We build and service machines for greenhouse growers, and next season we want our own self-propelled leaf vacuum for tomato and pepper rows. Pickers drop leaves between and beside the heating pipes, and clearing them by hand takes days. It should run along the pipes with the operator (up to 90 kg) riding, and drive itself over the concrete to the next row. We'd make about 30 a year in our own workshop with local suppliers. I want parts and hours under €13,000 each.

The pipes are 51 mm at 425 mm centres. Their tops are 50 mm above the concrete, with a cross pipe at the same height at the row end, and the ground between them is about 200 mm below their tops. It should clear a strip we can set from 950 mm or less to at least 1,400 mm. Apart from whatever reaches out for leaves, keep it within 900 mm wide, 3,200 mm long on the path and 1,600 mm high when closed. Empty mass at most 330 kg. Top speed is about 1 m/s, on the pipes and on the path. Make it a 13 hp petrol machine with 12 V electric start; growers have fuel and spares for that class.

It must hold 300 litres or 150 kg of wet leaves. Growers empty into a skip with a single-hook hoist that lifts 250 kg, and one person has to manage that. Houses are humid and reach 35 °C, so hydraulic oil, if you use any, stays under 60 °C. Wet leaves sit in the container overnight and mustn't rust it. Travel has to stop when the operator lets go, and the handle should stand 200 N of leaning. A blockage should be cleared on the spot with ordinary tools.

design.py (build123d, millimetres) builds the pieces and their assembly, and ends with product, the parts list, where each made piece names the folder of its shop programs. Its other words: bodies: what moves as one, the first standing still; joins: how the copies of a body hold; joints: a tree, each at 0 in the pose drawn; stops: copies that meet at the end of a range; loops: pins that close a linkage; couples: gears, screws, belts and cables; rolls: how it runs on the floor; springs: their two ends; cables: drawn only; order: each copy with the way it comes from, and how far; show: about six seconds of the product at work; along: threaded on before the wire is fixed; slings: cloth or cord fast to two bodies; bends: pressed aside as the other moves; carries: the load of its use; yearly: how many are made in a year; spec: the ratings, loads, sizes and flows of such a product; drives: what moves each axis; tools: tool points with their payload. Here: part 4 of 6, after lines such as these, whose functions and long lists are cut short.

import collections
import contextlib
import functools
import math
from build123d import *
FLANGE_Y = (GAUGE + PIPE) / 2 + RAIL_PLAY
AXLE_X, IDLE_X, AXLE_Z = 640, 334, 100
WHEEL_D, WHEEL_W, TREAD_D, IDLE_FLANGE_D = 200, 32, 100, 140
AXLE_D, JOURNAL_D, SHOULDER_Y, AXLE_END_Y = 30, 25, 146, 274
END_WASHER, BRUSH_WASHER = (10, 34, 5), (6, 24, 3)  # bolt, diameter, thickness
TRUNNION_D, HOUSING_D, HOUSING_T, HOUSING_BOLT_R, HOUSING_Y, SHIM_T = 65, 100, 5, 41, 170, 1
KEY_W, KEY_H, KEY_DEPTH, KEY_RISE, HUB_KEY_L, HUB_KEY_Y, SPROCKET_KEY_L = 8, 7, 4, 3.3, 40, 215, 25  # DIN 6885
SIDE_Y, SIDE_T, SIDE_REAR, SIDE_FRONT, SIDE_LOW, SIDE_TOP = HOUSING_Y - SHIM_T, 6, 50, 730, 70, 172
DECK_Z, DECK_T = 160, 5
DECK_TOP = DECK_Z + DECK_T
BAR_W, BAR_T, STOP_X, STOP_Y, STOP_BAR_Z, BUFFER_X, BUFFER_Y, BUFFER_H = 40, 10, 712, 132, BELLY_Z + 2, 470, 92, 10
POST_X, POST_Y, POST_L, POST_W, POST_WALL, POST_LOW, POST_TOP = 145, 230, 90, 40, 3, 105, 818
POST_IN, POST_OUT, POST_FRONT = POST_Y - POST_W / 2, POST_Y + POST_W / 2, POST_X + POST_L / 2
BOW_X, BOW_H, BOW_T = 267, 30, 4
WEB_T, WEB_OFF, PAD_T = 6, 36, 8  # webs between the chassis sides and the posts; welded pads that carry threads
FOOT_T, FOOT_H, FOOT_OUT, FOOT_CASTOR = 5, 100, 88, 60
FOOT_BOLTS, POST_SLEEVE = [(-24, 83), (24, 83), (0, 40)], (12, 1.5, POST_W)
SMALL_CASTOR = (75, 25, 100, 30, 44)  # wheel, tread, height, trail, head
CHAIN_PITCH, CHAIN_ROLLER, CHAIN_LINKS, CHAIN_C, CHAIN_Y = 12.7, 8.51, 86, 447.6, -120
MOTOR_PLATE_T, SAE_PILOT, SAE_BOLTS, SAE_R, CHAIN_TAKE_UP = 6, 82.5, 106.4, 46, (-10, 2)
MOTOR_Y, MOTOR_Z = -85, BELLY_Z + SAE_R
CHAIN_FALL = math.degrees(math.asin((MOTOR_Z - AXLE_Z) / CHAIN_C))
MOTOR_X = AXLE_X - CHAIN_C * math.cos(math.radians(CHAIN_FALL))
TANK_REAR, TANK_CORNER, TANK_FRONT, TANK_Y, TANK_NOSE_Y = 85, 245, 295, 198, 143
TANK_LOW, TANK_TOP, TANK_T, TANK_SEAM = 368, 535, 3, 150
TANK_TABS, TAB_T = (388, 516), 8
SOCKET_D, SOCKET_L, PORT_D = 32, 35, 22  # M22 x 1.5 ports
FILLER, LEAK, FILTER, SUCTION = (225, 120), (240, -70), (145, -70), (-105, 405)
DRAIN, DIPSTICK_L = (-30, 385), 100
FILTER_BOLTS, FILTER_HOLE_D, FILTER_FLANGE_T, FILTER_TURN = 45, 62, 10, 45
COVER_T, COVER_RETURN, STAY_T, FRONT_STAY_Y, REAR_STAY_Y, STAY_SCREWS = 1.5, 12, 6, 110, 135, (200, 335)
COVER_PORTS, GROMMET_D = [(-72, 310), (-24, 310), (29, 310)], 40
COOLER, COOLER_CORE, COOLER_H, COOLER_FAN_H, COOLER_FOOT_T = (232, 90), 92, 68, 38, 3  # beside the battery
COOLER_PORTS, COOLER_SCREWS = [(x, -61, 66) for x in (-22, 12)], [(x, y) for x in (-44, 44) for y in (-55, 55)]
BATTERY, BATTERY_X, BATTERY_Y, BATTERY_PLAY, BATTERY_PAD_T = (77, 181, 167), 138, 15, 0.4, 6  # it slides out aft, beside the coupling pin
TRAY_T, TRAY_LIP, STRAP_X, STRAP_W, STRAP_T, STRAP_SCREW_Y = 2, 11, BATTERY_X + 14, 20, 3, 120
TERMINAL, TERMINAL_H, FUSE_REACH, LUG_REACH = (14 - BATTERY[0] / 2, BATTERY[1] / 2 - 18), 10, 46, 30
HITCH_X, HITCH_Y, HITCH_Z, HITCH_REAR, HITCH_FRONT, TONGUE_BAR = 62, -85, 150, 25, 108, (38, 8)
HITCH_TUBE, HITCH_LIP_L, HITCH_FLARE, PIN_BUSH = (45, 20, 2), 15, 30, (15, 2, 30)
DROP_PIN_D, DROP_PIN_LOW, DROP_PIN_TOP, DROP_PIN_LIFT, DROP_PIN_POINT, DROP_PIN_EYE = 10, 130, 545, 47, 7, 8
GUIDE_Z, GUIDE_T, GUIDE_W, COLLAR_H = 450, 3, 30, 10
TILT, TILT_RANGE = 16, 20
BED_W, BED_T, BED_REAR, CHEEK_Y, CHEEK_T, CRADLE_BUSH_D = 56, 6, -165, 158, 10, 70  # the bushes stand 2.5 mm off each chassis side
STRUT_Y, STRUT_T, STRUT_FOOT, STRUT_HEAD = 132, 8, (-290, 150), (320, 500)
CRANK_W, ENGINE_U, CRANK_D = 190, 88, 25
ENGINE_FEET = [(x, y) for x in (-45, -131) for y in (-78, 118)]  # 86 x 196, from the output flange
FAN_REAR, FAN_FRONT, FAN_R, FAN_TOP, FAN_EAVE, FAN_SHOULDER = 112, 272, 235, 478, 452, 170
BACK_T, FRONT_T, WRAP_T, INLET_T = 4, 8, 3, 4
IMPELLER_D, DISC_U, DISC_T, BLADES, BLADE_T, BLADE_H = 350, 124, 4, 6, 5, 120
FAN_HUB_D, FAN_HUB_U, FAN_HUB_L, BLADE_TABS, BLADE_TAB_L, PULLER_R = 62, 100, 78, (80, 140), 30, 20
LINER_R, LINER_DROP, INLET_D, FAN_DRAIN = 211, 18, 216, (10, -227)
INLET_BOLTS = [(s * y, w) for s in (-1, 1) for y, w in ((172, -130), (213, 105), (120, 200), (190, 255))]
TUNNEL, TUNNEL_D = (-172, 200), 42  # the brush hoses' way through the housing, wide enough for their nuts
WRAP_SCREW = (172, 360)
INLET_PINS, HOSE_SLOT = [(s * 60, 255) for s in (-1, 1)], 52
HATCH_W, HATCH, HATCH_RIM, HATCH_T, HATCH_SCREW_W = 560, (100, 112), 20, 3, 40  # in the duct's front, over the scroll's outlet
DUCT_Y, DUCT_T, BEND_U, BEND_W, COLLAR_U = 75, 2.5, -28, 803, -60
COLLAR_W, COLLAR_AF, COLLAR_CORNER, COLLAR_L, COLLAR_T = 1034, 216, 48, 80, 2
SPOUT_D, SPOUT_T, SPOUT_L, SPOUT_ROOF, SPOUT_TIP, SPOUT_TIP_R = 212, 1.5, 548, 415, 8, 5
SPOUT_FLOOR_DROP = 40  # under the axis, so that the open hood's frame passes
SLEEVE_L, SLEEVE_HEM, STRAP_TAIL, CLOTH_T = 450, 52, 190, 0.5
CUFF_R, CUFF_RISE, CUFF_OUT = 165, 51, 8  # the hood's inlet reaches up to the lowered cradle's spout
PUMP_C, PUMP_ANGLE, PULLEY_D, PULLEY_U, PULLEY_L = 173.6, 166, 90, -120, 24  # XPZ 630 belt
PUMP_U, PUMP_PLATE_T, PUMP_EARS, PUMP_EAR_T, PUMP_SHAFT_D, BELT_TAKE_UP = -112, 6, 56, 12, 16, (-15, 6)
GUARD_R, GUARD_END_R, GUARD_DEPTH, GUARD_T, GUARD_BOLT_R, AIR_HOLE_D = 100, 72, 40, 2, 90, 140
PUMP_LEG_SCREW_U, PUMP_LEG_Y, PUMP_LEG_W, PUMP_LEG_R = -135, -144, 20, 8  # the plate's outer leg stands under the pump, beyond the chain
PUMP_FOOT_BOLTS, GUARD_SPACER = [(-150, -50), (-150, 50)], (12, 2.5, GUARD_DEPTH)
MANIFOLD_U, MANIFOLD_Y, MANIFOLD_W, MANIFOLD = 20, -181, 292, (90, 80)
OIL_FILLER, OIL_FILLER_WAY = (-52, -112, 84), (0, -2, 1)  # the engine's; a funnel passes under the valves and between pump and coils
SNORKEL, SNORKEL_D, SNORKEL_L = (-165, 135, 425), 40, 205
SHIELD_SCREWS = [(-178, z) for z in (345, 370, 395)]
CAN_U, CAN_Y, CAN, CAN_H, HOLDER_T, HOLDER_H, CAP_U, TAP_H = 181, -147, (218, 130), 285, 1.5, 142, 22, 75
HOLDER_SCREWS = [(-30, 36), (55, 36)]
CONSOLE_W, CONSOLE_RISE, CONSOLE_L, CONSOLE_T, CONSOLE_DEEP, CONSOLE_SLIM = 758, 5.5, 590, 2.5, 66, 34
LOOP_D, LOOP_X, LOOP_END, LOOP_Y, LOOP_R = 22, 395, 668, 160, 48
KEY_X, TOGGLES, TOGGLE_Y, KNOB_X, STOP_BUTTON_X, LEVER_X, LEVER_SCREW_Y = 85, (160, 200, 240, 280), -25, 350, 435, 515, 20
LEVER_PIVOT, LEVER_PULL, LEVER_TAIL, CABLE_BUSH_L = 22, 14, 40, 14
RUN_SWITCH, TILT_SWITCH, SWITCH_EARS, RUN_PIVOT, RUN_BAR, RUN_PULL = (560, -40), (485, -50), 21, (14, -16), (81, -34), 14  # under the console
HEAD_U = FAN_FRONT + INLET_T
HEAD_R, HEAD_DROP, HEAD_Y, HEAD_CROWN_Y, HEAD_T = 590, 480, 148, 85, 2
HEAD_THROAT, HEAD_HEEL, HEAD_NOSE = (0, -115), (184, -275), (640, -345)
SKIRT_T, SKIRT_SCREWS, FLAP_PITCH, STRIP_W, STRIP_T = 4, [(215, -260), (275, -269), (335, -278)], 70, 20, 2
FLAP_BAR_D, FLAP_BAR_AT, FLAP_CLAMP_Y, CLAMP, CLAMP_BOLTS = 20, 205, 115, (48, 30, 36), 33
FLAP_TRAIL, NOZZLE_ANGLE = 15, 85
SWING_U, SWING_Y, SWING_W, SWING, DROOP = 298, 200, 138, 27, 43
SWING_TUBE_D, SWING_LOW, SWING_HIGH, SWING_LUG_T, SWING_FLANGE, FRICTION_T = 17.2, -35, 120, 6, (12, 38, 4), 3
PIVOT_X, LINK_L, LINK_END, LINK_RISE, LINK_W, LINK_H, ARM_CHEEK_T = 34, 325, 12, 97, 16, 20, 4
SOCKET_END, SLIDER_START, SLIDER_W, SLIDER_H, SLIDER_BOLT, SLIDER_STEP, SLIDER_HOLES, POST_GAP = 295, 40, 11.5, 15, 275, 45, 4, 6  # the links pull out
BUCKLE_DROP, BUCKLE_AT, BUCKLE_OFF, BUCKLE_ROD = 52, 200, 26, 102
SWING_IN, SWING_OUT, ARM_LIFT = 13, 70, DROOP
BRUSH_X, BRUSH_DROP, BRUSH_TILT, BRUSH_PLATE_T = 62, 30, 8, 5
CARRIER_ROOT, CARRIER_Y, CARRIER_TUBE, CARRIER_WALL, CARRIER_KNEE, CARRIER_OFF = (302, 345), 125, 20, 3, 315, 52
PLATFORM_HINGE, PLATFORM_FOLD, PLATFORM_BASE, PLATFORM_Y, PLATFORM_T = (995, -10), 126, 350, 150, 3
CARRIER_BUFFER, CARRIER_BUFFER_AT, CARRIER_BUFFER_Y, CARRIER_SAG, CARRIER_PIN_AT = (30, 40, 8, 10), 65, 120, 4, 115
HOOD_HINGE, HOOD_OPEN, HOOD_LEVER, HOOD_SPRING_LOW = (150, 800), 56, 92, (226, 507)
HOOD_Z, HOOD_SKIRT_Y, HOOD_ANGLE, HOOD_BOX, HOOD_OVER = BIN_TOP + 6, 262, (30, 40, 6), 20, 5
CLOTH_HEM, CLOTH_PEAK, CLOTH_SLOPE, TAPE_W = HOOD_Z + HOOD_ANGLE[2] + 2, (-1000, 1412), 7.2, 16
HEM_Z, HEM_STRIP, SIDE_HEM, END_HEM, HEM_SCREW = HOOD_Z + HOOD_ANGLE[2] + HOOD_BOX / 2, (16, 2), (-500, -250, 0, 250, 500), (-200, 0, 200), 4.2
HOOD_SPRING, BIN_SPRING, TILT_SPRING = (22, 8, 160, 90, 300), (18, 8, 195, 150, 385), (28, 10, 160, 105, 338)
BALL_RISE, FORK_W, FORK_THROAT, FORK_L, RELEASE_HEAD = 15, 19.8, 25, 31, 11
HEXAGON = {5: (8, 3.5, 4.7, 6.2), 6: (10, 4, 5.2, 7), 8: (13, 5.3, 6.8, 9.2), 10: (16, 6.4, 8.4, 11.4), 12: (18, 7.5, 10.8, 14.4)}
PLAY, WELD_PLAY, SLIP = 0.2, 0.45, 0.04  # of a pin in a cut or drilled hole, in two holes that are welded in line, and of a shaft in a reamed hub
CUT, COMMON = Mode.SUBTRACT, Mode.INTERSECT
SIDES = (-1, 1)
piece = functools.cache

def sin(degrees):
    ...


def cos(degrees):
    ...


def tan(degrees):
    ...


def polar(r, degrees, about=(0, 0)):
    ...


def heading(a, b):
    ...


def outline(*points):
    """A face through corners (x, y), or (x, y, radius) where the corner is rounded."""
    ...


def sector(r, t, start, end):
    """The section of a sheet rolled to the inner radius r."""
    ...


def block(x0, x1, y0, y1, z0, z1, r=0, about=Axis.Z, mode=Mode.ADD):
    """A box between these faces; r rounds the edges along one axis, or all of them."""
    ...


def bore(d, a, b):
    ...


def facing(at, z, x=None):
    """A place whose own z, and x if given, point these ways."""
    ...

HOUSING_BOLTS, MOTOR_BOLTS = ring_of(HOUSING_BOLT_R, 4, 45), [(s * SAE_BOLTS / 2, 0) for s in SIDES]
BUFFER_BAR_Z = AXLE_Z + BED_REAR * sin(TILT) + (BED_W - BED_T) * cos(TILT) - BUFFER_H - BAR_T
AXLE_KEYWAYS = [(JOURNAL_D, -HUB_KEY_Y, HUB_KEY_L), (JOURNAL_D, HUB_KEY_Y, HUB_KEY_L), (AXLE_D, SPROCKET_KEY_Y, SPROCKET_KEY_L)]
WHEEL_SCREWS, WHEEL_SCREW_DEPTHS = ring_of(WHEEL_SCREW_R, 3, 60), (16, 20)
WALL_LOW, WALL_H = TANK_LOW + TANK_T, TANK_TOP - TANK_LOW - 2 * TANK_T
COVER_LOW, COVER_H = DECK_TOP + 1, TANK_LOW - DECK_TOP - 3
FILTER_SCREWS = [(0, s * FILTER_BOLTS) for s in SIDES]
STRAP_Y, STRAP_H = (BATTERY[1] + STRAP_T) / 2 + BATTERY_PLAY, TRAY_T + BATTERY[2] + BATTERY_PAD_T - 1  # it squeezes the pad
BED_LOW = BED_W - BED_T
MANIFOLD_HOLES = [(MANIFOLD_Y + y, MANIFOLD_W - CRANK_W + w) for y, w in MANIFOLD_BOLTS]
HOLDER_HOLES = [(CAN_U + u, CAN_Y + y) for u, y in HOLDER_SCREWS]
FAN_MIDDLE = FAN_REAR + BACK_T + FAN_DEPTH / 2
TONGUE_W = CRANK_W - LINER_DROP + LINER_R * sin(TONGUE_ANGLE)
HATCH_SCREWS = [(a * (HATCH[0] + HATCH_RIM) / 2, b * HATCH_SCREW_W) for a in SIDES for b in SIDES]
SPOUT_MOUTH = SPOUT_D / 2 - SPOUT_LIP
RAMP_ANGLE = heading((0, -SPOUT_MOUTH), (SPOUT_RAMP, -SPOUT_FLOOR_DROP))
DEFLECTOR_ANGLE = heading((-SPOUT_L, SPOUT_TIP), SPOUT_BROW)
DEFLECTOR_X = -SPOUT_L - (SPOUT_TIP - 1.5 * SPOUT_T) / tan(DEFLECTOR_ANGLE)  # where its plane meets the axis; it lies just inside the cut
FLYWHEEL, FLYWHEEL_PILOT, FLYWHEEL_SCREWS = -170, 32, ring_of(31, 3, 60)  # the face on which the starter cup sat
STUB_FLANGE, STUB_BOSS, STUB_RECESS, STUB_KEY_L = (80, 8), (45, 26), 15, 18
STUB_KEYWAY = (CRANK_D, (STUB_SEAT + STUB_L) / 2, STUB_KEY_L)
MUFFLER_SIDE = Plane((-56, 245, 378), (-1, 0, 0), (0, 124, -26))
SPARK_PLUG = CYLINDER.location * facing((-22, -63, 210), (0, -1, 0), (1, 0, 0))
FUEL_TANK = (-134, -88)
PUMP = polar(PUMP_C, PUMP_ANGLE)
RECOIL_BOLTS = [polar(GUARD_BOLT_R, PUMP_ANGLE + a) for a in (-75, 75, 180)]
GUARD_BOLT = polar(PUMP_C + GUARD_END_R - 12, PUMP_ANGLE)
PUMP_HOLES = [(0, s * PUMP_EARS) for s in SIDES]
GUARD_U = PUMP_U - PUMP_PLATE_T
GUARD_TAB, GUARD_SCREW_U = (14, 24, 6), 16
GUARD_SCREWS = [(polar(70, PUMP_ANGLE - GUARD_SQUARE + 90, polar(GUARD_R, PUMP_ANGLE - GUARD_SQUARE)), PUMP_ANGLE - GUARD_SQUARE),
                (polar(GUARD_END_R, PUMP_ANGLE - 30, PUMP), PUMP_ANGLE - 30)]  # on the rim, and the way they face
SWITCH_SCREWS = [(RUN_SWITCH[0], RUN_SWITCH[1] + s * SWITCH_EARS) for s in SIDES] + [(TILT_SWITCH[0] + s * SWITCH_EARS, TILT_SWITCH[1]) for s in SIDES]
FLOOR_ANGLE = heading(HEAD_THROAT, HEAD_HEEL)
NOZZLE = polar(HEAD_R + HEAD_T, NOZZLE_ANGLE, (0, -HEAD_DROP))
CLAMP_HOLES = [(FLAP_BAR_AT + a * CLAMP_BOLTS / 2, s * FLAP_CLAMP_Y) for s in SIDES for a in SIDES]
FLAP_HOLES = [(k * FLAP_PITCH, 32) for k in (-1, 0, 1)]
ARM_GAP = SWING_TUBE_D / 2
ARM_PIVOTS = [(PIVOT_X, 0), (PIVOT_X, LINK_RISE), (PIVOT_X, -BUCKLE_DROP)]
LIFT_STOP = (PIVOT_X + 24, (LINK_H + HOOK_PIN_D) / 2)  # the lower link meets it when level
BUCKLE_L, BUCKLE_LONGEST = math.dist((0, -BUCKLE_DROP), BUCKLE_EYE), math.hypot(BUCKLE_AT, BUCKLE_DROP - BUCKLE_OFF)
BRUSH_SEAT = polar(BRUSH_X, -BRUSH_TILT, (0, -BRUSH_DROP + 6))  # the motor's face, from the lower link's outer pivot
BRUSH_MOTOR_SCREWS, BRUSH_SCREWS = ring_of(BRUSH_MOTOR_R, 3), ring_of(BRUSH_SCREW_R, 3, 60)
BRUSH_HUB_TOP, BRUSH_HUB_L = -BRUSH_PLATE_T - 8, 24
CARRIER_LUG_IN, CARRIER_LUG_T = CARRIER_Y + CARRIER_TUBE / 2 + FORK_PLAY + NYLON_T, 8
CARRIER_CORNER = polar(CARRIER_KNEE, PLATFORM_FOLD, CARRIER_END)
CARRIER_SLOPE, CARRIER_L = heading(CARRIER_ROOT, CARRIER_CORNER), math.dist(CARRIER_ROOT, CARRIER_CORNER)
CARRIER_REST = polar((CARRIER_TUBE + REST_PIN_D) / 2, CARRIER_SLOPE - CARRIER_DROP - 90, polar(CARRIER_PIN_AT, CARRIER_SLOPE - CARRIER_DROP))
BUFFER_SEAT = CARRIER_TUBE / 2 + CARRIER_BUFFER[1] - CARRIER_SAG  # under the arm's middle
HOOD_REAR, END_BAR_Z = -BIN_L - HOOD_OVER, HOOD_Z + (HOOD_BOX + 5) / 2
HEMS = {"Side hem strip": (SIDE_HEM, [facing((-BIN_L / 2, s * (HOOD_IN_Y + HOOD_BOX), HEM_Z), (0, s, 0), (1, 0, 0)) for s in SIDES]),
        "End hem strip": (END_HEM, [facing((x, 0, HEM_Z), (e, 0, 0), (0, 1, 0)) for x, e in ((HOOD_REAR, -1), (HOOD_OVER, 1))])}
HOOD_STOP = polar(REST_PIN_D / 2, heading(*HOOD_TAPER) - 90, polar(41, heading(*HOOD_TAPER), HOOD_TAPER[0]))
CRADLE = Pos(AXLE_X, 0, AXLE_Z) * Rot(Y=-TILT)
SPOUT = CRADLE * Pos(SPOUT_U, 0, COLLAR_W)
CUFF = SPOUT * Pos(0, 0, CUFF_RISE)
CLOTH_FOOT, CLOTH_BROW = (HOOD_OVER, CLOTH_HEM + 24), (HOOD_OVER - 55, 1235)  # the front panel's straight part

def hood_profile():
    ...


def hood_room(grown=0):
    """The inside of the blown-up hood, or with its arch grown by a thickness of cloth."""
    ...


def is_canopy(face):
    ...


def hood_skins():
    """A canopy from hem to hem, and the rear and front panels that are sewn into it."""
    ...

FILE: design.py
def cloth(faces):
    add(Solid.thicken(Shell(faces), CLOTH_T))
    for screws, places in HEMS.values():
        add([place * Pos(x, 0, -1) * Solid.make_cylinder(HEM_SCREW / 2 + 0.15, 2) for place in places for x in screws], mode=CUT)


@piece
def make_hood_canopy():
    with BuildPart() as canopy:
        cloth(hood_skins()[0])
    return canopy.part


@piece
def make_hood_rear_panel():
    with BuildPart() as panel:
        cloth(hood_skins()[1])
    return panel.part


@piece
def make_hood_front_panel():
    with BuildPart() as panel:
        cloth(hood_skins()[2])
        bore(2 * (CUFF_R + CLOTH_T), CUFF.position, (CUFF * Pos(-SLEEVE_L, 0, 0)).position)
    return panel.part

@piece
def make_seam_tape(e):
    """It binds the canopy's front (1) or rear (-1) seam, from hem strip to hem strip."""
    with BuildPart() as band:
        add(hood_room(CLOTH_T))
        with BuildSketch(Plane.XZ):
            with Locations((-e * TAPE_W, 0)):
                add(hood_profile())
        extrude(amount=HOOD_SKIRT_Y, both=True, mode=CUT)
        block(2 * HOOD_REAR, -HOOD_REAR, -HOOD_SKIRT_Y, HOOD_SKIRT_Y, 0, HEM_Z + HEM_STRIP[0] / 2 + 2, mode=CUT)
    with BuildPart() as tape:
        add(Solid.thicken(Shell([f for f in band.faces() if is_canopy(f)]), CLOTH_T))
    return tape.part


def make_rear_seam_tape():
    return make_seam_tape(-1)


def make_front_seam_tape():
    return make_seam_tape(1)


@piece
def make_sleeve_cuff():
    """Its slanted end stands a seam's width out of the front panel."""
    seam = [(CUFF.inverse() * Pos(x + CUFF_OUT, 0, z)).position for x, z in (CLOTH_FOOT, CLOTH_BROW)]
    foot = polar(-30, heading(*[(p.X, p.Z) for p in seam]), (seam[0].X, seam[0].Z))
    with BuildPart() as cuff:
        with BuildSketch(Plane.YZ):
            add(sector(CUFF_R, CLOTH_T, -89.9, 269.9))
        extrude(amount=-SLEEVE_L)
        inside = cuff.faces().filter_by(GeomType.CYLINDER).sort_by(SortBy.AREA)[0]
        side = Plane.XZ.offset(-CUFF_R - 1) * outline(foot, (seam[1].X, seam[1].Z), (-SLEEVE_L - 1, seam[1].Z), (-SLEEVE_L - 1, foot[1]))
        thicken(inside.intersect(Solid.extrude(side, (0, -2 * CUFF_R - 2, 0))).faces()[0], -CLOTH_T, mode=Mode.REPLACE)
    return cuff.part


# ---------------------------------------------------------------- layout: each copy is placed in the order of assembly
# Screws in tapped holes are set with thread lock, which the joins don't list

UP, DOWN, FORE, AFT, LEFT, RIGHT = (Vector(v) for v in ((0, 0, 1), (0, 0, -1), (1, 0, 0), (-1, 0, 0), (0, 1, 0), (0, -1, 0)))
HANDS = ((-1, "right"), (1, "left"))
AT, BODIES = collections.defaultdict(list), collections.defaultdict(list)
ORDER, JOINS, JOINTS, STOPS, LOOPS = [[]], [], [], [], []


def numbers(v):
    return [round(c, 9) for c in v]


def point(place, *at):
    return (place * Pos(*at or (0, 0, 0))).position


def along(place, way=UP):
    return point(place, *way) - point(place)


def pair(x, y, z):
    """The places of a piece that is drawn on the left: turned round on the right, and on the left."""
    return [Pos(x, -y, z) * Rot(Z=180), Pos(x, y, z)]


def copy(body, name, place):
    AT[name].append(place)
    BODIES[body].append(f"{name}-{len(AT[name])}")
    return BODIES[body][-1]


def step(copies, *moves, **how):
    """The moves lead from the copies' place outward."""
    if len(moves) == 1:
        how |= {"from": numbers(moves[0].normalized()), "travel": round(moves[0].length)}
    elif moves:
        how["path"] = [numbers(move) for move in moves]
    ORDER[-1].append({"put": copies, **how})
    return copies


def put(body, name, places, *moves, **how):
    return step([copy(body, name, place) for place in places], *moves, **how)


def fit(body, name, places, travel=60, *then):
    """Puts each copy on along its own axis."""
    return [put(body, name, [place], along(place) * travel, *then)[0] for place in places]


def unit(parts, *moves):
    return step([copy(*part) for part in parts], *moves)


@contextlib.contextmanager
def group(name, *moves, **how):
    ORDER.append([])
    yield
    steps = ORDER.pop()
    ORDER[-1].append({"group": name, "steps": steps})
    step(["@" + name], *moves, **how)


def join(how, copies, others):
    """Joins each copy to its like in the other list, or to all of them."""
    JOINS.extend([a, b, how] for a, b in (zip(copies, others) if len(copies) == len(others) else ((a, b) for a in copies for b in others)))
    return copies


def weld(to, body, name, places, *moves):
    return join("weld", put(body, name, places, *moves), to)


def bolt(body, name, places, grip, *nut_moves):
    """A screw through the grip, and a lock nut on it."""
    fit(body, name, places, 80)
    size = name.split()[-1].split("x")[0]
    fit(body, "Lock nut " + (f"M{int(size) - 2}" if name.startswith("Shoulder") else size), [place * Pos(0, 0, -grip) * Rot(X=180) for place in places], 16, *nut_moves)


def end_bolt(body, washer, t, name, place, travel=60):
    """A washer, and the bolt or nut that bears on it."""
    fit(body, washer, [place])
    fit(body, name, [place * Pos(0, 0, t)], travel)


def plug(tube, body, name, place, *ends):
    """Shuts the ends of a tube that lies along the place's x."""
    join("press", fit(body, name, [place * facing((x, 0, 0), FORE if x > 0 else AFT, LEFT) for x in ends], 20), tube)


def joint(name, on, place, axis=UP, kind="hinge", **more):
    """The body that moves has the joint's name."""
    JOINTS.append({"name": name, "type": kind, "on": on, "moves": name, "at": numbers(point(place)), "axis": numbers(along(place, axis)), **more})


def stop(name, at, a, b):
    STOPS.append({"joint": name, "at": at, "between": [a, b]})


def castor(name, on, kind, size, place, seat, *nut_moves):
    axle = place * Pos(-size[3], 0, size[0] / 2 - size[2]) * Rot(X=-90)
    unit([(on, kind + " head", place), (name + " swivel", kind + " fork", place), (name, kind + " wheel", axle)], DOWN * 60)
    fit(on, "Lock nut M12", [place * Pos(0, 0, seat)], 21, *nut_moves)
    joint(name + " swivel", on, place)
    joint(name, name + " swivel", axle)


def strut(name, on, a, to, b, axis, shorter, longer, **more):
    """A member of changing length between the places a and b: a hinge, a slide and a pin that closes the loop."""
    joint(name, on, a, axis)
    joint(name + " rod", name, a, FORE, "slide", range=[-round(shorter, 1), round(longer, 1)], **more)
    LOOPS.append({"between": [name + " rod", to], "at": numbers(point(b)), "axis": numbers(along(b, axis))})


def gas_spring(name, kind, size, on, stud_a, to, stud_b, *moves):
    a, b, out = point(stud_a, 0, 0, BALL_RISE), point(stud_b, 0, 0, BALL_RISE), along(stud_a)
    tube, shaft, spare = facing(a, out, b - a), facing(b, out, a - b), size[4] - (b - a).length
    strut(name, on, tube, to, shaft, UP, size[3] - spare, spare)
    return unit([(on, kind + " stud", stud_a), (name, kind + " tube", tube), (name + " rod", kind + " rod", shaft), (to, kind + " stud", stud_b)], *moves)


# Chassis
deck = put("frame", "Deck", [Pos(0, 0, DECK_Z)])
sides = weld(deck, "frame", "Chassis side", [Pos(0, s * (SIDE_Y - SIDE_T / 2), 0) for s in SIDES], DOWN * 150)
weld(sides, "frame", "Stop bar", [Pos(STOP_X, 0, STOP_BAR_Z)], DOWN * 60)
weld(sides, "frame", "Buffer bar", [Pos(BUFFER_X, 0, BUFFER_BAR_Z)], DOWN * 60)
MOTOR = facing((MOTOR_X, MOTOR_Y, MOTOR_Z), RIGHT, FORE)
weld(deck, "frame", "Motor plate", [MOTOR * Pos(0, 0, MOTOR_PLATE_T)], DOWN * 150)
HITCH = Pos(HITCH_X, HITCH_Y, HITCH_Z)
socket = weld(deck, "frame", "Hitch socket", [HITCH], AFT * 100)
weld(socket, "frame", "Hitch lip", [HITCH * Rot(X=turn) * Pos(HITCH_REAR - HITCH_X, 0, HITCH_TUBE[1] / 2) * Rot(Y=HITCH_FLARE) * Rot(Z=180) for turn in (0, 180)], AFT * 60)
weld(socket, "frame", "Pin bush", [HITCH * Pos(0, 0, HITCH_TUBE[1] / 2)], UP * 60)
posts = weld(deck, "frame", "Post", [Pos(POST_X, s * POST_Y, 0) for s in SIDES], UP * 100)
for s, post in zip(SIDES, posts):
    join("weld", fit("frame", "Post sleeve", [facing((POST_X + x, s * POST_IN, SMALL_CASTOR[2] + z), LEFT * s) for x, z in FOOT_BOLTS]), [post])
for s, post, side in zip(SIDES, posts, sides):
    weld([post] + deck + [side], "frame", "Post web", [Pos(POST_X + e * WEB_OFF, 0, 0) * Rot(Z=90 - 90 * s) for e in SIDES], DOWN * 100)
weld(posts, "frame", "Post pad", [facing((POST_FRONT, s * POST_Y, sum(TANK_TABS) / 2), FORE, UP) for s in SIDES], FORE * 60)
weld(posts, "frame", "Post cap", [Pos(POST_X, s * POST_Y, POST_TOP) for s in SIDES], UP * 20)
HOOD = Pos(HOOD_HINGE[0], 0, HOOD_HINGE[1])
hood_stops = join("weld", fit("frame", "Hood stop", [HOOD * Rot(Y=HOOD_OPEN) * facing((HOOD_STOP[0], s * POST_IN, HOOD_STOP[1]), RIGHT * s) for s in SIDES]), posts)
weld(posts, "frame", "Top bow", [Pos(POST_FRONT, 0, POST_TOP - BOW_H - 1)], FORE * 60)
weld(deck, "frame", "Battery tray", [Pos(BATTERY_X, BATTERY_Y, DECK_TOP)], UP * 60)
COVER_FACES = ((TANK_FRONT, 1, FRONT_STAY_Y), (TANK_REAR, -1, REAR_STAY_Y))
weld(deck, "frame", "Cover stay", [Pos(x - e * (COVER_T + STAY_T / 2), s * y, DECK_TOP) for x, e, y in COVER_FACES for s in SIDES], UP * 60)
for (s, hand), place in zip(HANDS, pair(POST_X, POST_OUT, SMALL_CASTOR[2])):
    with group(hand + " foot", LEFT * s * 60):
        foot = put("frame", "Foot", [place])
        weld(foot, "frame", "Foot gusset", [place * Pos(e * (POST_L / 2 - 4), FOOT_T, FOOT_T) for e in SIDES], UP * 100)
    bolt("frame", "Bolt M8x55", [place * facing((x, FOOT_T, z), LEFT) for x, z in FOOT_BOLTS], FOOT_T + POST_W)
    castor(hand + " castor", "frame", "Small castor", SMALL_CASTOR, Pos(point(place, 0, FOOT_CASTOR, 0)), FOOT_T)
put("frame", "Buffer", [Pos(BUFFER_X, s * BUFFER_Y, BUFFER_BAR_Z + BAR_T) for s in SIDES], UP * 100)
fit("frame", "Lock nut M6", [facing((BUFFER_X, s * BUFFER_Y, BUFFER_BAR_Z), DOWN) for s in SIDES])
STOP_TOP = AXLE_Z + BED_LOW / cos(TILT_RANGE - TILT) - (STOP_X + HEXAGON[12][0] / 2 - AXLE_X) * tan(TILT_RANGE - TILT)
fit("frame", "Nut M12", [Pos(STOP_X, s * STOP_Y, STOP_BAR_Z + BAR_T) for s in SIDES], 120)
stop_bolts = fit("frame", "Bolt M12x75", [Pos(STOP_X, s * STOP_Y, STOP_TOP - HEXAGON[12][1]) for s in SIDES], 130)

# Travel motor
with group("travel motor", LEFT * 45, DOWN * 150):
    unit([("frame", "Travel motor", MOTOR), ("travel motor", "Travel motor shaft", MOTOR)])
    fit("frame", "Motor ring", [MOTOR])
put("frame", "Lock nut M12", [MOTOR * facing((x, y, -14), DOWN) for x, y in MOTOR_BOLTS], DOWN * 100)
fit("frame", "Washer M12", [MOTOR * Pos(x, y, 2 * MOTOR_PLATE_T) for x, y in MOTOR_BOLTS], 10, DOWN * 60)
fit("frame", "Bolt M12x45", [MOTOR * Pos(x, y, 2 * MOTOR_PLATE_T + 2.5) for x, y in MOTOR_BOLTS], 47, DOWN * 60)
joint("travel motor", "frame", MOTOR, DOWN)


def sprocket(body, name, place, shaft):
    put(body, name, [place])
    fit(body, "Set screw M6x8", [place * facing((0, shaft / 2 + KEY_H - KEY_DEPTH + 8, -14), LEFT)], 20)


CHAIN = facing((MOTOR_X, CHAIN_Y, MOTOR_Z), RIGHT, FORE)
with group("motor sprocket", RIGHT * 37, DOWN * 100):
    sprocket("travel motor", "Motor sprocket", CHAIN, JOURNAL_D)

# Battery box and oil tank
put("frame", "Battery", [Pos(BATTERY_X, BATTERY_Y, DECK_TOP + TRAY_T)], UP * 10, AFT * 200)
STRAP = Pos(STRAP_X, BATTERY_Y, DECK_TOP)
with group("battery strap", UP * 200):
    strap = put("frame", "Battery strap", [STRAP])
    join("glue", put("frame", "Battery pad", [STRAP * Pos(0, 0, STRAP_H - BATTERY_PAD_T)], DOWN * 200), strap)
fit("frame", "Bolt M5x8", [STRAP * Pos(0, s * STRAP_SCREW_Y, STRAP_T) for s in SIDES])
PLUS, MINUS = (facing((BATTERY_X + TERMINAL[0], BATTERY_Y + s * TERMINAL[1], DECK_TOP + TRAY_T + BATTERY[2] + TERMINAL_H), UP, RIGHT * s) for s in SIDES)
fit("frame", "Battery fuse", [PLUS])
fit("frame", "Cable lug", [MINUS])
fit("frame", "Bolt M5x8", [post * Pos(0, 0, 2) for post in (PLUS, MINUS)])
join("press", fit("frame", "Terminal boot", [PLUS, MINUS]), ["Battery-1"])
OIL_COOLER = Pos(*COOLER, DECK_TOP)
fit("frame", "Oil cooler", [OIL_COOLER], 220)
fit("frame", "Bolt M5x8", [OIL_COOLER * Pos(x, y, COOLER_FOOT_T) for x, y in COOLER_SCREWS], 220)
for name, (x, e, y), moves in zip(("Front cover", "Rear cover"), COVER_FACES, ([UP * 220], [AFT * (COVER_RETURN + 1), RIGHT * 500])):
    put("frame", name, [Pos(0, 0, COVER_LOW)], *moves)
    fit("frame", "Button screw M6x8", [facing((x, s * y, z), FORE * e) for s in SIDES for z in STAY_SCREWS])
fit("frame", "Grommet", [facing((TANK_FRONT, y, z), FORE) for y, z in COVER_PORTS])
FILLER_PORT, LEAK_PORT = Pos(*FILLER, TANK_TOP), Pos(*LEAK, TANK_TOP)
DRAIN_PORT, SUCTION_PORT = facing((TANK_REAR, *DRAIN), AFT), facing((TANK_FRONT, *SUCTION), FORE, (0, *polar(1, 135)))
SPRING_BOSSES = [facing((HOOD_SPRING_LOW[0], s * TANK_Y, HOOD_SPRING_LOW[1]), LEFT * s) for s in SIDES]
FILTER_SEAT = Pos(*FILTER, TANK_TOP + FILTER_FLANGE_T) * Rot(Z=FILTER_TURN)
TABS = [facing((POST_FRONT + PAD_T, s * POST_Y, z), FORE, LEFT * s) for s in SIDES for z in TANK_TABS]
with group("oil tank", FORE * 300):
    bottom = put("frame", "Tank bottom", [Pos(0, 0, TANK_LOW)])
    front = weld(bottom, "frame", "Tank front", [Pos(0, 0, WALL_LOW)], UP * 60)
    rear = weld(bottom + front, "frame", "Tank rear", [Pos(0, 0, WALL_LOW)], AFT * 60)
    lid = weld(front + rear, "frame", "Tank lid", [Pos(0, 0, TANK_TOP - TANK_T)], UP * 60)
    join("weld", fit("frame", "Tank socket", [FILLER_PORT, LEAK_PORT, DRAIN_PORT, SUCTION_PORT]), lid + lid + rear + front)
    weld(lid, "frame", "Filter flange", [FILTER_SEAT * Pos(0, 0, -FILTER_FLANGE_T)], UP * 60)
    join("weld", fit("frame", "Spring boss", SPRING_BOSSES), front)
    join("weld", [put("frame", "Tank tab", [place], along(place, FORE) * 60)[0] for place in TABS], front)
    weld(front, "frame", "Strut lug", [Pos(STRUT_HEAD[0], STRUT_Y, STRUT_HEAD[1])], FORE * 60)
    weld(rear, "frame", "Pin guide", [Pos(HITCH_X, HITCH_Y, GUIDE_Z)], AFT * 60)
    fit("frame", "Breather cap", [FILLER_PORT * Pos(0, 0, SOCKET_L)], DIPSTICK_L + 20)
    end_bolt("frame", "Sealing ring", 1.5, "Drain plug", DRAIN_PORT * Pos(0, 0, SOCKET_L))
    fit("frame", "Elbow", [port * Pos(0, 0, SOCKET_L) for port in (LEAK_PORT, SUCTION_PORT)])
    fit("frame", "Return filter", [FILTER_SEAT], 130)
    fit("frame", "Bolt M6x16", [FILTER_SEAT * Pos(x, y, 8) for x, y in FILTER_SCREWS])
fit("frame", "Bolt M8x16", [place * Pos(0, 0, TAB_T) for place in TABS])

# Ties gather the leads that arch over the engine
TIES = [facing(at, way, Vector(0, 1, 0) - way * way.Y / way.length ** 2) for at, way in (
    ((352, -26, 360), Vector(3, -1, 10)), ((356, -39, 450), Vector(0, -2, 10)), ((375, -69, 550), Vector(6, -6, 8)), ((452, -148, 578), Vector(10, -8, -1)))]

# Coupling pin
COLLAR = Pos(HITCH_X, HITCH_Y, GUIDE_Z + GUIDE_T)
put("coupling pin", "Shaft collar", [COLLAR], AFT * 60)
put("coupling pin", "Drop pin", [Pos(HITCH_X, HITCH_Y, DROP_PIN_LOW)], UP * 420)
fit("coupling pin", "Set screw M5x6", [COLLAR * facing((-DROP_PIN_D / 2 - 6, 0, COLLAR_H / 2), AFT)])
joint("coupling pin", "frame", HITCH, UP, "slide", range=[0, DROP_PIN_LIFT])
for at in (0, DROP_PIN_LIFT):
    stop("coupling pin", at, "Shaft collar-1", "Pin guide-1")

# Cradle: fan housing, duct and console
U, W = along(CRADLE, FORE), along(CRADLE, UP)
BEND = CRADLE * Pos(BEND_U, 0, BEND_W)
HATCH_SEAT = CRADLE * facing((FAN_FRONT, 0, HATCH_W), FORE, LEFT)
CONSOLE = CRADLE * Pos(FAN_FRONT, 0, CONSOLE_W) * Rot(Y=-CONSOLE_RISE)
ENGINE = CRADLE * Pos(ENGINE_U, 0, BED_W)
VALVES = CRADLE * Pos(MANIFOLD_U, MANIFOLD_Y, MANIFOLD_W)
TO_PUMP = Vector(0, *polar(1, PUMP_ANGLE))
PUMP_FACE = CRADLE * facing((PUMP_U, PUMP[0], CRANK_W + PUMP[1]), AFT, TO_PUMP)


def fan(u, y=0, w=0):
    return CRADLE * Pos(u, y, CRANK_W + w)


def on_crank(u, way, y=0, w=0):
    return fan(u, y, w) * facing((0, 0, 0), way, UP)


# The tilt spring hangs on the tank first, and the cradle's arm enters its lower fork
ends = Vector(STRUT_HEAD[0], STRUT_Y + STRUT_T / 2, STRUT_HEAD[1]), point(CRADLE, STRUT_FOOT[0], STRUT_Y + STRUT_T / 2, STRUT_FOOT[1])
STRUT_TOP, STRUT_LOW = (facing(a, LEFT, b - a) for a, b in (ends, ends[::-1]))
unit([("tilt spring", "Tilt spring tube", STRUT_TOP), ("tilt spring rod", "Tilt spring rod", STRUT_LOW)], FORE * 100)
bolt("tilt spring", "Shoulder screw 8x20", [STRUT_TOP * Pos(0, 0, FORK_W / 2)], FORK_W + PLAY)
spare = TILT_SPRING[4] - (ends[1] - ends[0]).length
strut("tilt spring", "frame", STRUT_TOP, "cradle", STRUT_LOW, UP, TILT_SPRING[3] - spare, spare)

with group("cradle", UP * 8, FORE * 32, UP * 112, FORE * 900):
    back = put("cradle", "Fan back", [fan(FAN_REAR)])
    tunnel = weld(back, "cradle", "Hose tunnel", [fan(FAN_REAR, *TUNNEL)], U * 60)
    liner = weld(back, "cradle", "Scroll liner", [fan(FAN_MIDDLE, 0, -LINER_DROP)], U * 200)
    weld(back + liner, "cradle", "Scroll tongue", [CRADLE * Pos(FAN_MIDDLE, DUCT_T - DUCT_Y + WRAP_T / 2, TONGUE_W)], U * 200)
    wraps = weld(back, "cradle", "Fan wrap right", [fan(FAN_MIDDLE) * Rot(Z=180)], U * 200)
    weld(wraps, "cradle", "Holder pad", [CRADLE * Pos(*(Vector(HOLDER_HOLES[0]) + Vector(HOLDER_HOLES[1])) / 2) * Pos(0, 0, FAN_TOP - WRAP_T - PAD_T)], U * 200)
    wraps = wraps + weld(back + wraps, "cradle", "Fan wrap left", [fan(FAN_MIDDLE)], U * 200)
    front = weld(wraps + liner, "cradle", "Fan front", [fan(FAN_FRONT - FRONT_T)], U * 60)
    join("weld", fit("cradle", "Rest pin", [on_crank(FAN_FRONT - FRONT_T, FORE, y, w) for y, w in INLET_PINS]), front)
    bed = weld(back, "cradle", "Engine bed", [CRADLE * Pos(0, 0, BED_LOW)], U * -60)
    cheeks = weld(bed + back + bed, "cradle", "Cradle cheek", [CRADLE * Pos(0, s * (CHEEK_Y - CHEEK_T / 2), 0) for s in SIDES], U * -300)
    weld(bed + back, "cradle", "Strut arm", [CRADLE * Pos(0, STRUT_Y, 0)], U * -300)
    pad = weld(back, "cradle", "Valve pad", [fan(FAN_REAR)], U * -60)
    weld(bed + pad, "cradle", "Bed gusset", [CRADLE * Pos(0, 8 - CHEEK_Y, 0)], U * -300)
    walls = weld(back, "cradle", "Duct inner wall", [BEND], W * 60) + weld(front, "cradle", "Duct outer wall", [BEND], W * 60)
    for s, wrap in zip(SIDES, wraps):
        weld(walls + [wrap], "cradle", "Duct cheek", [BEND * Pos(0, s * (DUCT_Y - DUCT_T / 2), 0)], W * 10, LEFT * s * 200)
    weld(walls[1:], "cradle", "Hatch frame", [HATCH_SEAT], U * 60)
    ring = weld(walls, "cradle", "Collar front", [CRADLE * Pos(COLLAR_U, 0, COLLAR_W)], U * -60)
    halves = [weld(ring, "cradle", "Collar half", [SPOUT * Pos(COLLAR_T + COLLAR_L / 2, 0, 0) * Rot(X=turn)], U * -120)[0] for turn in (0, 180)]
    ring = weld(halves, "cradle", "Collar rear", [SPOUT], U * -60)
    spout = weld(ring, "cradle", "Spout", [SPOUT], U * -60)
    weld(spout, "cradle", "Spout ramp", [SPOUT * Pos(-(SPOUT_MOUTH + SPOUT_T / cos(RAMP_ANGLE)) / tan(RAMP_ANGLE), 0, 0) * Rot(Y=RAMP_ANGLE)], U * -SPOUT_L)
    weld(spout, "cradle", "Spout floor", [SPOUT * Pos(0, 0, -SPOUT_FLOOR_DROP)], U * -SPOUT_L)
    weld(spout, "cradle", "Spout deflector", [SPOUT * Pos(DEFLECTOR_X, 0, 0) * Rot(Y=-DEFLECTOR_ANGLE)], U * -200)
    console = weld(walls[1:], "cradle", "Console", [CONSOLE], U * 60)
    weld(console, "cradle", "Handle loop", [CONSOLE * Pos(LOOP_X, 0, -CONSOLE_SLIM / 2)], along(CONSOLE) * 60)
    join("press", fit("cradle", "Cradle bush", [CRADLE * facing((0, s * CHEEK_Y, 0), LEFT * s) for s in SIDES]), cheeks)
    fit("cradle", "Button screw M5x8", [CRADLE * facing((WRAP_SCREW[0], -FAN_R, WRAP_SCREW[1]), RIGHT)])
    fit("cradle", "Hatch cover", [HATCH_SEAT * Pos(0, 0, PAD_T)])
    fit("cradle", "Bolt M6x10", [HATCH_SEAT * Pos(x, y, PAD_T + HATCH_T) for x, y in HATCH_SCREWS])

    # Valves, engine and pump drive
    unit([("cradle", "Valve block", VALVES), ("cradle", "Valve coils", VALVES)], U * -300)
    fit("cradle", "Cap screw M6x90", [on_crank(MANIFOLD_U, AFT, y, w) for y, w in MANIFOLD_HOLES], 100)
    with group("engine", W * 2, U * -70, W * 150, U * -400):
        unit([("cradle", "Engine " + name, ENGINE) for name in ("crankcase", "blower housing", "fuel tank", "air cleaner", "muffler")]
             + [("cradle", "Engine fuel cap", ENGINE * Pos(*FUEL_TANK, 412)), ("cradle", "Engine deflector", ENGINE * MUFFLER_SIDE.location), ("crank", "Engine crankshaft", fan(ENGINE_U)),
                ("cradle", "Engine dipstick", ENGINE * facing(OIL_FILLER, OIL_FILLER_WAY, FORE)), ("cradle", "Engine plug cap", ENGINE * SPARK_PLUG)])
        put("cradle", "Heat shield", [ENGINE], LEFT * 100)
        fit("cradle", "Button screw M5x12", [ENGINE * facing((x, 263.5, z), LEFT) for x, z in SHIELD_SCREWS])
        fit("cradle", "Snorkel", [ENGINE * Pos(SNORKEL)])
        fit("cradle", "Snorkel cap", [ENGINE * Pos(SNORKEL) * Pos(0, 0, SNORKEL_L)])
        fit("cradle", "Button screw M5x12", [ENGINE * Pos(SNORKEL) * facing((-SNORKEL_D / 2, 0, z), AFT) for z in (15, SNORKEL_L - 15)])
    for s in SIDES:
        bolt("cradle", "Bolt M10x35", [ENGINE * facing((x, y, -BED_T), DOWN) for x, y in ENGINE_FEET if s * y > 0], BED_T + 16, *[LEFT * 300] * (s > 0))
    STUB = on_crank(ENGINE_U + FLYWHEEL, AFT)
    fit("crank", "Stub shaft", [STUB], 80)
    fit("crank", "Cap screw M8x20", [STUB * Pos(x, y, STUB_FLANGE[1]) for x, y in FLYWHEEL_SCREWS], 80)
    fit("crank", "Pulley key", [STUB * facing((CRANK_D / 2 - KEY_DEPTH, 0, STUB_KEYWAY[1]), FORE, UP)], 20, U * -60)
    with group("pump", U * -300):
        plate = put("cradle", "Pump plate", [fan(PUMP_U)])
        RIM_SCREWS = [fan(GUARD_U - GUARD_SCREW_U, *at) * facing((0, 0, 0), (0, *polar(1, way)), FORE) for at, way in GUARD_SCREWS]
        weld(plate, "cradle", "Guard tab", [place * Pos(0, 0, -GUARD_T - 0.4) for place in RIM_SCREWS], U * -60)
        unit([("cradle", "Pump", PUMP_FACE), ("pump", "Pump shaft", PUMP_FACE)], U * 80)
        bolt("cradle", "Carriage bolt M8x30", [PUMP_FACE * Pos(x, y, PUMP_PLATE_T) for x, y in PUMP_HOLES], PUMP_PLATE_T + PUMP_EAR_T, along(PUMP_FACE, FORE) * 100)
        fit("pump", "Pump pulley", [PUMP_FACE * Pos(0, 0, PUMP_U - PULLEY_U)])
        end_bolt("pump", "Large washer M8", 2, "Lock nut M8", PUMP_FACE * Pos(0, 0, PUMP_U - PULLEY_U + PULLEY_L))
    bolt("cradle", "Bolt M8x25", [CRADLE * facing((u, y, BED_LOW), DOWN) for u, y in PUMP_FOOT_BOLTS], BED_T + PUMP_PLATE_T, U * -100)
    fit("cradle", "Bolt M6x12", [CRADLE * Pos(PUMP_LEG_SCREW_U, PUMP_LEG_Y, BED_W + PUMP_PLATE_T)], 20)
    fit("crank", "Crank pulley", [on_crank(PULLEY_U, AFT)])
    end_bolt("crank", "Starter cup", 3, "Bolt M8x20", on_crank(PULLEY_U - PULLEY_L, AFT))
    put("cradle", "Pump belt", [fan(PULLEY_U - PULLEY_L / 2 - 2) * facing((0, 0, 0), AFT, TO_PUMP)], in_place="wound")
    RECOIL_U = GUARD_U - GUARD_DEPTH - GUARD_T
    with group("belt guard", U * -200):
        guard = put("cradle", "Guard cover", [fan(RECOIL_U + GUARD_T)])
        weld(guard, "cradle", "Guard spacer", [on_crank(GUARD_U, AFT, y, w) for y, w in RECOIL_BOLTS + [GUARD_BOLT]], U * 60)
        weld(guard, "cradle", "Guard rim", [fan(GUARD_U)], U * 60)
    fit("cradle", "Button screw M5x8", RIM_SCREWS, 20)
    put("cradle", "Recoil starter", [fan(RECOIL_U)], U * -200)
    fit("cradle", "Cap screw M6x50", [on_crank(RECOIL_U - 2, AFT, y, w) for y, w in RECOIL_BOLTS] + [on_crank(RECOIL_U, AFT, *GUARD_BOLT)], 100)

    # Impeller
    with group("impeller", U * 250):
        hub = put("crank", "Impeller hub", [on_crank(FAN_HUB_U, FORE)])
        disc = weld(hub, "crank", "Impeller disc", [on_crank(DISC_U, FORE)], U * 80)
        weld(disc + hub, "crank", "Impeller blade", [on_crank(DISC_U + DISC_T, FORE) * Rot(Z=30 + 360 * k / BLADES) for k in range(BLADES)], U * 100)
    end_bolt("crank", "End washer", END_WASHER[2], "Bolt M10x30", on_crank(FAN_HUB_U + FAN_HUB_L, FORE))

ARMS_UP = {"right lift": ARM_LIFT, "left lift": ARM_LIFT, "right swing": 0, "left swing": 0}
# The cradle works between 17 and 20 degrees down, on the rails only, where the head sinks between the pipes and the platform's rollers touch them.
joint("cradle", "frame", CRADLE, LEFT, range=[0, TILT_RANGE], after=ARMS_UP, holds_by=["Tilt spring tube-1", "Tilt spring rod-1"])
stop("cradle", 0, "Engine bed-1", "Buffer-1")
stop("cradle", TILT_RANGE, "Engine bed-1", stop_bolts[0])
joint("crank", "cradle", fan(ENGINE_U), FORE)
joint("pump", "cradle", PUMP_FACE, DOWN)

# Axles and wheels
for name, x in (("drive axle", AXLE_X), ("idle axle", IDLE_X)):
    keys = [Pos(x, y, AXLE_Z + d / 2 - KEY_DEPTH) * Rot(Z=90) for d, y, _ in AXLE_KEYWAYS]
    if name == "drive axle":
        with group("axle sprocket", DOWN * 120):
            sprocket(name, "Axle sprocket", facing((x, CHAIN_Y, AXLE_Z), RIGHT, FORE), AXLE_D)
    with group(name, RIGHT * 600):
        put(name, "Axle", [facing((x, 0, AXLE_Z), LEFT, UP)])
        if name == "drive axle":
            fit(name, "Sprocket key", keys[2:])
    for s, key in zip(SIDES, keys):
        seat, flange, face = (facing((x, s * y, AXLE_Z), LEFT * s, UP) for y in (SHOULDER_Y, HOUSING_Y, FLANGE_Y))
        unit([(name, "Bearing inner ring", seat), ("frame", "Bearing outer ring", seat)], LEFT * s * 150)
        fit("frame", "Housing shim", [flange], 150)
        fit("frame", "Bearing housing", [flange], 150)
        fit("frame", "Bolt M6x12", [flange * Pos(a, b, HOUSING_T) for a, b in HOUSING_BOLTS], 120)
        fit(name, "Wheel key", [key])
        if name == "drive axle":
            with group(f"wheel {s:+}", LEFT * s * 150):
                join("press", fit(name, "Drive hub", [face]), fit(name, "Drive tyre", [face], 80))
                fit(name, "Floor wheel", [face])
                fit(name, "Cap screw M6x45", [face * Pos(a, b, WHEEL_W) for a, b in WHEEL_SCREWS])
        else:
            fit(name, "Idle roller", [face], 150)
        end_bolt(name, "End washer", END_WASHER[2], "Bolt M10x20", face * Pos(0, 0, WHEEL_W))
    joint(name, "frame", Pos(x, 0, AXLE_Z), LEFT)
put("frame", "Drive chain", [CHAIN * Rot(Z=-CHAIN_FALL)], in_place="wound")
put("tilt spring rod", "Lock nut M6", [STRUT_LOW * facing((0, 0, FORK_W / 2 + PLAY), UP)], UP * 40, LEFT * 100)
fit("tilt spring rod", "Shoulder screw 8x20", [STRUT_LOW * facing((0, 0, -FORK_W / 2), DOWN)], 35, UP * 60)

# Controls
PANEL = along(CONSOLE)
for name, x in (("Key switch", KEY_X), ("Speed knob", KNOB_X), ("Stop button", STOP_BUTTON_X)):
    fit("cradle", name, [CONSOLE * Pos(x, 0, 0)])
    fit("cradle", name + " contacts", [CONSOLE * facing((x, 0, -CONSOLE_T), DOWN, FORE)], 80)
fit("cradle", "Toggle switch", [CONSOLE * facing((x, TOGGLE_Y, -CONSOLE_T), DOWN, FORE) for x in TOGGLES], 80)
fit("cradle", "Toggle boot", [CONSOLE * Pos(x, TOGGLE_Y, 0) for x in TOGGLES])
LEVER, SHEATH = CONSOLE * Pos(LEVER_X, 0, LEVER_PIVOT), CONSOLE * Pos(LEVER_X - LEVER_TAIL, 0, 0)
fit("cradle", "Cable bush", [SHEATH])
fit("cradle", "Nut M8", [SHEATH * facing((0, 0, -CONSOLE_T), DOWN)])
unit([("cradle", "Release base", CONSOLE * Pos(LEVER_X, 0, 0)), ("release lever", "Release lever", LEVER)], PANEL * 60)
bolt("cradle", "Button screw M5x16", [CONSOLE * Pos(LEVER_X, s * LEVER_SCREW_Y, 4) for s in SIDES], 4 + CONSOLE_T)
joint("release lever", "cradle", LEVER, LEFT, range=[0, LEVER_PULL], holds_by="hand")
RUN, LEVEL = CONSOLE * Pos(*RUN_SWITCH, -CONSOLE_T), CONSOLE * Pos(*TILT_SWITCH, -CONSOLE_T) * Rot(Z=90)

RUN_LEVER = RUN * Pos(RUN_PIVOT[0], 0, RUN_PIVOT[1])
unit([("cradle", "Run switch", RUN), ("run lever", "Run lever", RUN_LEVER)], PANEL * -60)
put("cradle", "Tilt switch", [LEVEL], PANEL * -60)
bolt("cradle", "Button screw M5x16", [CONSOLE * Pos(x, y, 0) for x, y in SWITCH_SCREWS], CONSOLE_T + 4)
joint("run lever", "cradle", RUN_LEVER, RIGHT, range=[0, RUN_PULL], holds_by="hand")

# Pickup head
HEAD = fan(HEAD_U)
FLOOR = HEAD * Pos(HEAD_THROAT[0], 0, HEAD_THROAT[1]) * Rot(Y=-FLOOR_ANGLE)
FLAP_BAR = FLOOR * Pos(FLAP_BAR_AT, 0, -CLAMP[2] / 2)
FLAP = FLAP_BAR * Rot(Y=FLOOR_ANGLE + FLAP_TRAIL) * facing((0, 0, 0), FORE, RIGHT)
MIST = HEAD * facing((NOZZLE[0], 0, NOZZLE[1]), (cos(NOZZLE_ANGLE), 0, sin(NOZZLE_ANGLE)))
SWINGS = [CRADLE * Pos(SWING_U, s * SWING_Y, SWING_W) for s in SIDES]
SWING_FOOT, SWING_HEAD = SWING_LOW - FRICTION_T - SWING_LUG_T, SWING_HIGH + FRICTION_T
CARRIER = CRADLE * Pos(CARRIER_ROOT[0], 0, CARRIER_ROOT[1])
ARM = CARRIER * Rot(Y=-CARRIER_SLOPE)
BUFFER_SEATS = [ARM * place for place in pair(CARRIER_BUFFER_AT, CARRIER_BUFFER_Y, -BUFFER_SEAT)]
with group("head", U * 200):
    cover = put("cradle", "Inlet cover", [HEAD])
    floor = weld(cover, "cradle", "Head floor", [FLOOR], U * 60)
    cheeks = weld(cover + floor + cover, "cradle", "Head cheek", [HEAD * Pos(0, s * (HEAD_Y + HEAD_T / 2), 0) for s in SIDES], U * 250)
    shoulders = [weld(cover + [cheek], "cradle", "Head shoulder " + hand, [HEAD], W * 400)[0] for cheek, (_, hand) in zip(cheeks, HANDS)]
    weld(cover + shoulders, "cradle", "Head crown", [HEAD], W * 500)
    swing_lugs = weld(cover, "cradle", "Swing lug", [place * Pos(0, 0, z) for place in SWINGS for z in (SWING_FOOT, SWING_HEAD)], U * 60)
    lugs = weld(cover, "cradle", "Carrier lug", [CARRIER * Pos(0, s * (CARRIER_LUG_IN + CARRIER_LUG_T / 2), 0) for s in SIDES], U * 20, W * 200)
    rests = join("weld", [put("cradle", "Rest pin", [CARRIER * facing((CARRIER_REST[0], s * (CARRIER_LUG_IN + CARRIER_LUG_T), CARRIER_REST[1]), RIGHT * s)], LEFT * s * 60)[0] for s in SIDES], lugs)
    weld(lugs, "cradle", "Buffer tab", BUFFER_SEATS, along(ARM) * 100)
    buffers = fit("cradle", "Carrier buffer", BUFFER_SEATS)
    fit("cradle", "Water jet", [MIST])
    fit("cradle", "Nut M10", [MIST * facing((0, 0, -HEAD_T - 0.1), DOWN)])
    for s in SIDES:
        put("cradle", "Skirt", [HEAD * Pos(0, s * (HEAD_Y + HEAD_T + SKIRT_T / 2), 0)], LEFT * s * 100)
        strip = [HEAD * facing((x, s * (HEAD_Y + HEAD_T + SKIRT_T), z), LEFT * s, (cos(heading(*SKIRT_SCREWS[:2])), 0, sin(heading(*SKIRT_SCREWS[:2])))) for x, z in SKIRT_SCREWS]
        fit("cradle", "Skirt strip", strip[1:2], 100)
        bolt("cradle", "Button screw M6x16", [place * Pos(0, 0, STRIP_T) for place in strip], HEAD_T + SKIRT_T + STRIP_T)
    UNDER, CLAMPS = along(FLOOR, DOWN), [FLAP_BAR * Pos(0, s * FLAP_CLAMP_Y, 0) for s in SIDES]
    put("cradle", "Pipe clamp half", CLAMPS, UNDER * 100)
    with group("flap", UNDER * 100):
        bar = put("cradle", "Flap bar", [FLAP])
        weld(bar, "cradle", "Flap fin", [FLAP], along(FLAP, LEFT) * 60)
        plug(bar, "cradle", "Round plug 20", FLAP, 4 - HEAD_Y, HEAD_Y - 4)
        fit("cradle", "Flap", [FLAP * Pos(0, 0, 2)])
        fit("cradle", "Flap strip", [FLAP * Pos(*FLAP_HOLES[1], 2 + SKIRT_T)])
        bolt("cradle", "Button screw M6x20", [FLAP * Pos(x, y, 2 + SKIRT_T + STRIP_T) for x, y in FLAP_HOLES], 4 + SKIRT_T + STRIP_T)
    join("clamp", put("cradle", "Pipe clamp half", [place * Rot(X=180) for place in CLAMPS], UNDER * 100), ["Flap bar-1"])
    bolt("cradle", "Bolt M6x50", [FLOOR * facing((x, y, -CLAMP[2]), DOWN) for x, y in CLAMP_HOLES], CLAMP[2] + HEAD_T, along(FLOOR, FORE) * 200)
fit("cradle", "Bolt M8x12", [on_crank(HEAD_U, FORE, y, w) for y, w in INLET_BOLTS], 20)
join("press", fit("cradle", "Hose bush", [on_crank(FAN_FRONT, FORE, *TUNNEL)], 25), tunnel)

# Brush arms
BRUSHES, ARM_LINKS = [], []
for (s, hand), pivot, lugs in zip(HANDS, SWINGS, (swing_lugs[:2], swing_lugs[2:])):
    swing, lower, upper, post, brush, buckle = (f"{hand} {name}" for name in ("swing", "lift", "upper link", "brush post", "brush", "turnbuckle"))
    arm = pivot * Rot(Z=s * SWING)
    links = [arm * Pos(PIVOT_X, 0, z) * Rot(Y=DROOP) for z in (0, LINK_RISE)]
    end = links[0] * Pos(LINK_L, 0, 0) * Rot(Y=-DROOP)
    seat = end * Pos(BRUSH_SEAT[0], 0, BRUSH_SEAT[1]) * Rot(Y=BRUSH_TILT)
    hub = seat * Pos(0, 0, BRUSH_HUB_TOP)
    out, ahead = along(arm, LEFT) * s, along(arm, FORE)
    eyes = [point(arm, PIVOT_X, 0, -BUCKLE_DROP), point(links[0], BUCKLE_AT, 0, -BUCKLE_OFF)]
    eyes = [Plane(a, b - a, (b - a).cross(along(arm, LEFT))).location for a, b in (eyes, eyes[::-1])]

    def pin(body, place, gap=ARM_GAP):
        screw = place * facing((0, s * (gap + ARM_CHEEK_T), 0), LEFT * s)
        fit(body, "Shoulder screw 8x25" if gap == ARM_GAP else "Shoulder screw 8x20", [screw])
        fit(body, "Lock nut M6", [screw * Pos(0, 0, -2 * (gap + ARM_CHEEK_T)) * Rot(X=180)])

    def cheek_places(place, gap=ARM_GAP):
        return [place * Pos(0, e * (gap + ARM_CHEEK_T / 2), 0) for e in SIDES]

    def slider(body, name, place):
        """It pulls out of its link by three holes, 135 mm, for a swept width of 1,600; both links are set alike, and this is no joint"""
        put(body, name, [place], along(place, FORE) * 280)
        bolt(body, "Bolt M5x25", [place * facing((SLIDER_BOLT, s * LINK_W / 2, 0), LEFT * s)], LINK_W)

    washer = put("cradle", "Friction washer", [pivot * Pos(0, 0, SWING_LOW - FRICTION_T)], LEFT * s * 60)
    with group(hand + " arm", ahead * 200):
        tube = put(swing, "Swing tube", [arm])
        flanges = join("weld", fit(swing, "Swing flange", [arm * facing((0, 0, z - e * SWING_FLANGE[2]), UP * e) for e, z in zip(SIDES, (SWING_LOW, SWING_HIGH))]), tube)
        cheeks = weld(tube, swing, "Swing cheek", cheek_places(arm), ahead * 60)
        lift_stop = join("weld", fit(swing, "Lift stop", [arm * facing((LIFT_STOP[0], s * 13, LIFT_STOP[1]), RIGHT * s)]), cheeks)
        with group(lower, along(links[0], FORE) * 100):
            beam = put(lower, "Lower link", links[:1])
            weld(beam, lower, "Buckle lug", [links[0] * Pos(BUCKLE_AT, e * (LINK_W + ARM_CHEEK_T) / 2, -BUCKLE_OFF) for e in SIDES], along(links[0], DOWN) * 60)
            plug(beam, lower, "Box plug 16x20", links[0], -LINK_END)
            slider(lower, "Lower slider", links[0])
        with group(upper, ahead * 100):
            plug(put(upper, "Upper link", links[1:]), upper, "Round plug 16", links[1], -LINK_END)
            slider(upper, "Upper slider", links[1])
        turnbuckle = unit([(buckle, "Turnbuckle body", eyes[0]), (buckle + " rod", "Turnbuckle eye", eyes[1])], along(links[0], DOWN) * 100)
        with group(post, ahead * 100):
            weld(put(post, "Brush motor plate", [seat]), post, "Brush post cheek", cheek_places(end, POST_GAP), W * 60)
            motor = unit([(post, "Brush motor", seat), (brush, "Brush motor shaft", seat)], along(seat) * 150)
            fit(post, "Cap screw M6x16", [seat * facing((x, y, -BRUSH_PLATE_T), DOWN) for x, y in BRUSH_MOTOR_SCREWS])
            put(brush, "Brush hub", [hub], along(seat) * -60)
            end_bolt(brush, "Brush washer", BRUSH_WASHER[2], "Bolt M6x16", hub * facing((0, 0, -BRUSH_HUB_L), DOWN))
            unit([(brush, "Brush bell", hub), (brush, "Brush bristles", hub)], along(seat) * -100)
            fit(brush, "Bolt M6x16", [hub * facing((x, y, -16), DOWN) for x, y in BRUSH_SCREWS], 150)
        for x, z in ARM_PIVOTS:
            pin(swing, arm * Pos(x, 0, z))
        for z in (0, LINK_RISE):
            pin(post, end * Pos(0, 0, z), POST_GAP)
        pin(lower, links[0] * Pos(BUCKLE_AT, -s * (ARM_GAP - LINK_W / 2), -BUCKLE_OFF))
    put("cradle", "Friction washer", [pivot * Pos(0, 0, SWING_HIGH)], LEFT * s * 60)
    fit("cradle", "Swing bolt", [pivot * Pos(0, 0, SWING_HEAD + SWING_LUG_T)], 200)
    fit("cradle", "Lock nut M12", [pivot * facing((0, 0, SWING_FOOT), DOWN)])
    joint(swing, "cradle", pivot, UP * s, range=[-SWING_IN, SWING_OUT], holds_by=[washer[0], flanges[0]], after={"cradle": 0, lower: ARM_LIFT})
    joint(lower, swing, links[0], RIGHT, range=[0, ARM_LIFT], holds_by=turnbuckle)
    joint(post, lower, end, RIGHT)
    joint(upper, swing, links[1], RIGHT)
    LOOPS.append({"between": [upper, post], "at": numbers(point(end, 0, 0, LINK_RISE)), "axis": numbers(along(end, RIGHT))})
    strut(buckle, swing, eyes[0], lower, eyes[1], LEFT, 5, BUCKLE_LONGEST - BUCKLE_L + 0.1)
    stop(lower, ARM_LIFT, beam[0], lift_stop[0])
    joint(brush, post, seat, DOWN * s)
    BRUSHES.append({"joint": brush, "by": motor, "rated": 19, "peak": 38, "speed": 1380})
    ARM_LINKS.append((arm, links[1], seat))

# Water can
HOLDER = CRADLE * Pos(CAN_U, CAN_Y, FAN_TOP)
with group("can holder", RIGHT * 200):
    weld(put("cradle", "Holder floor", [HOLDER]), "cradle", "Holder band", [HOLDER], W * 200)
fit("cradle", "Button screw M6x12", [HOLDER * Pos(u, y, HOLDER_T) for u, y in HOLDER_SCREWS], 200)
join("rests", put("cradle", "Water can", [HOLDER * Pos(0, 0, HOLDER_T)], W * 150, RIGHT * 200), ["Holder floor-1"])
fit("cradle", "Can cap", [HOLDER * Pos(CAP_U, 0, HOLDER_T + CAN_H + 36)])
TAP = HOLDER * facing((CAN[0] / 2, 0, TAP_H), FORE, DOWN)
fit("cradle", "Water tap", [TAP])

# Folding platform
LEG = CRADLE * Pos(CARRIER_CORNER[0], 0, CARRIER_CORNER[1]) * Rot(Y=180 - PLATFORM_FOLD)
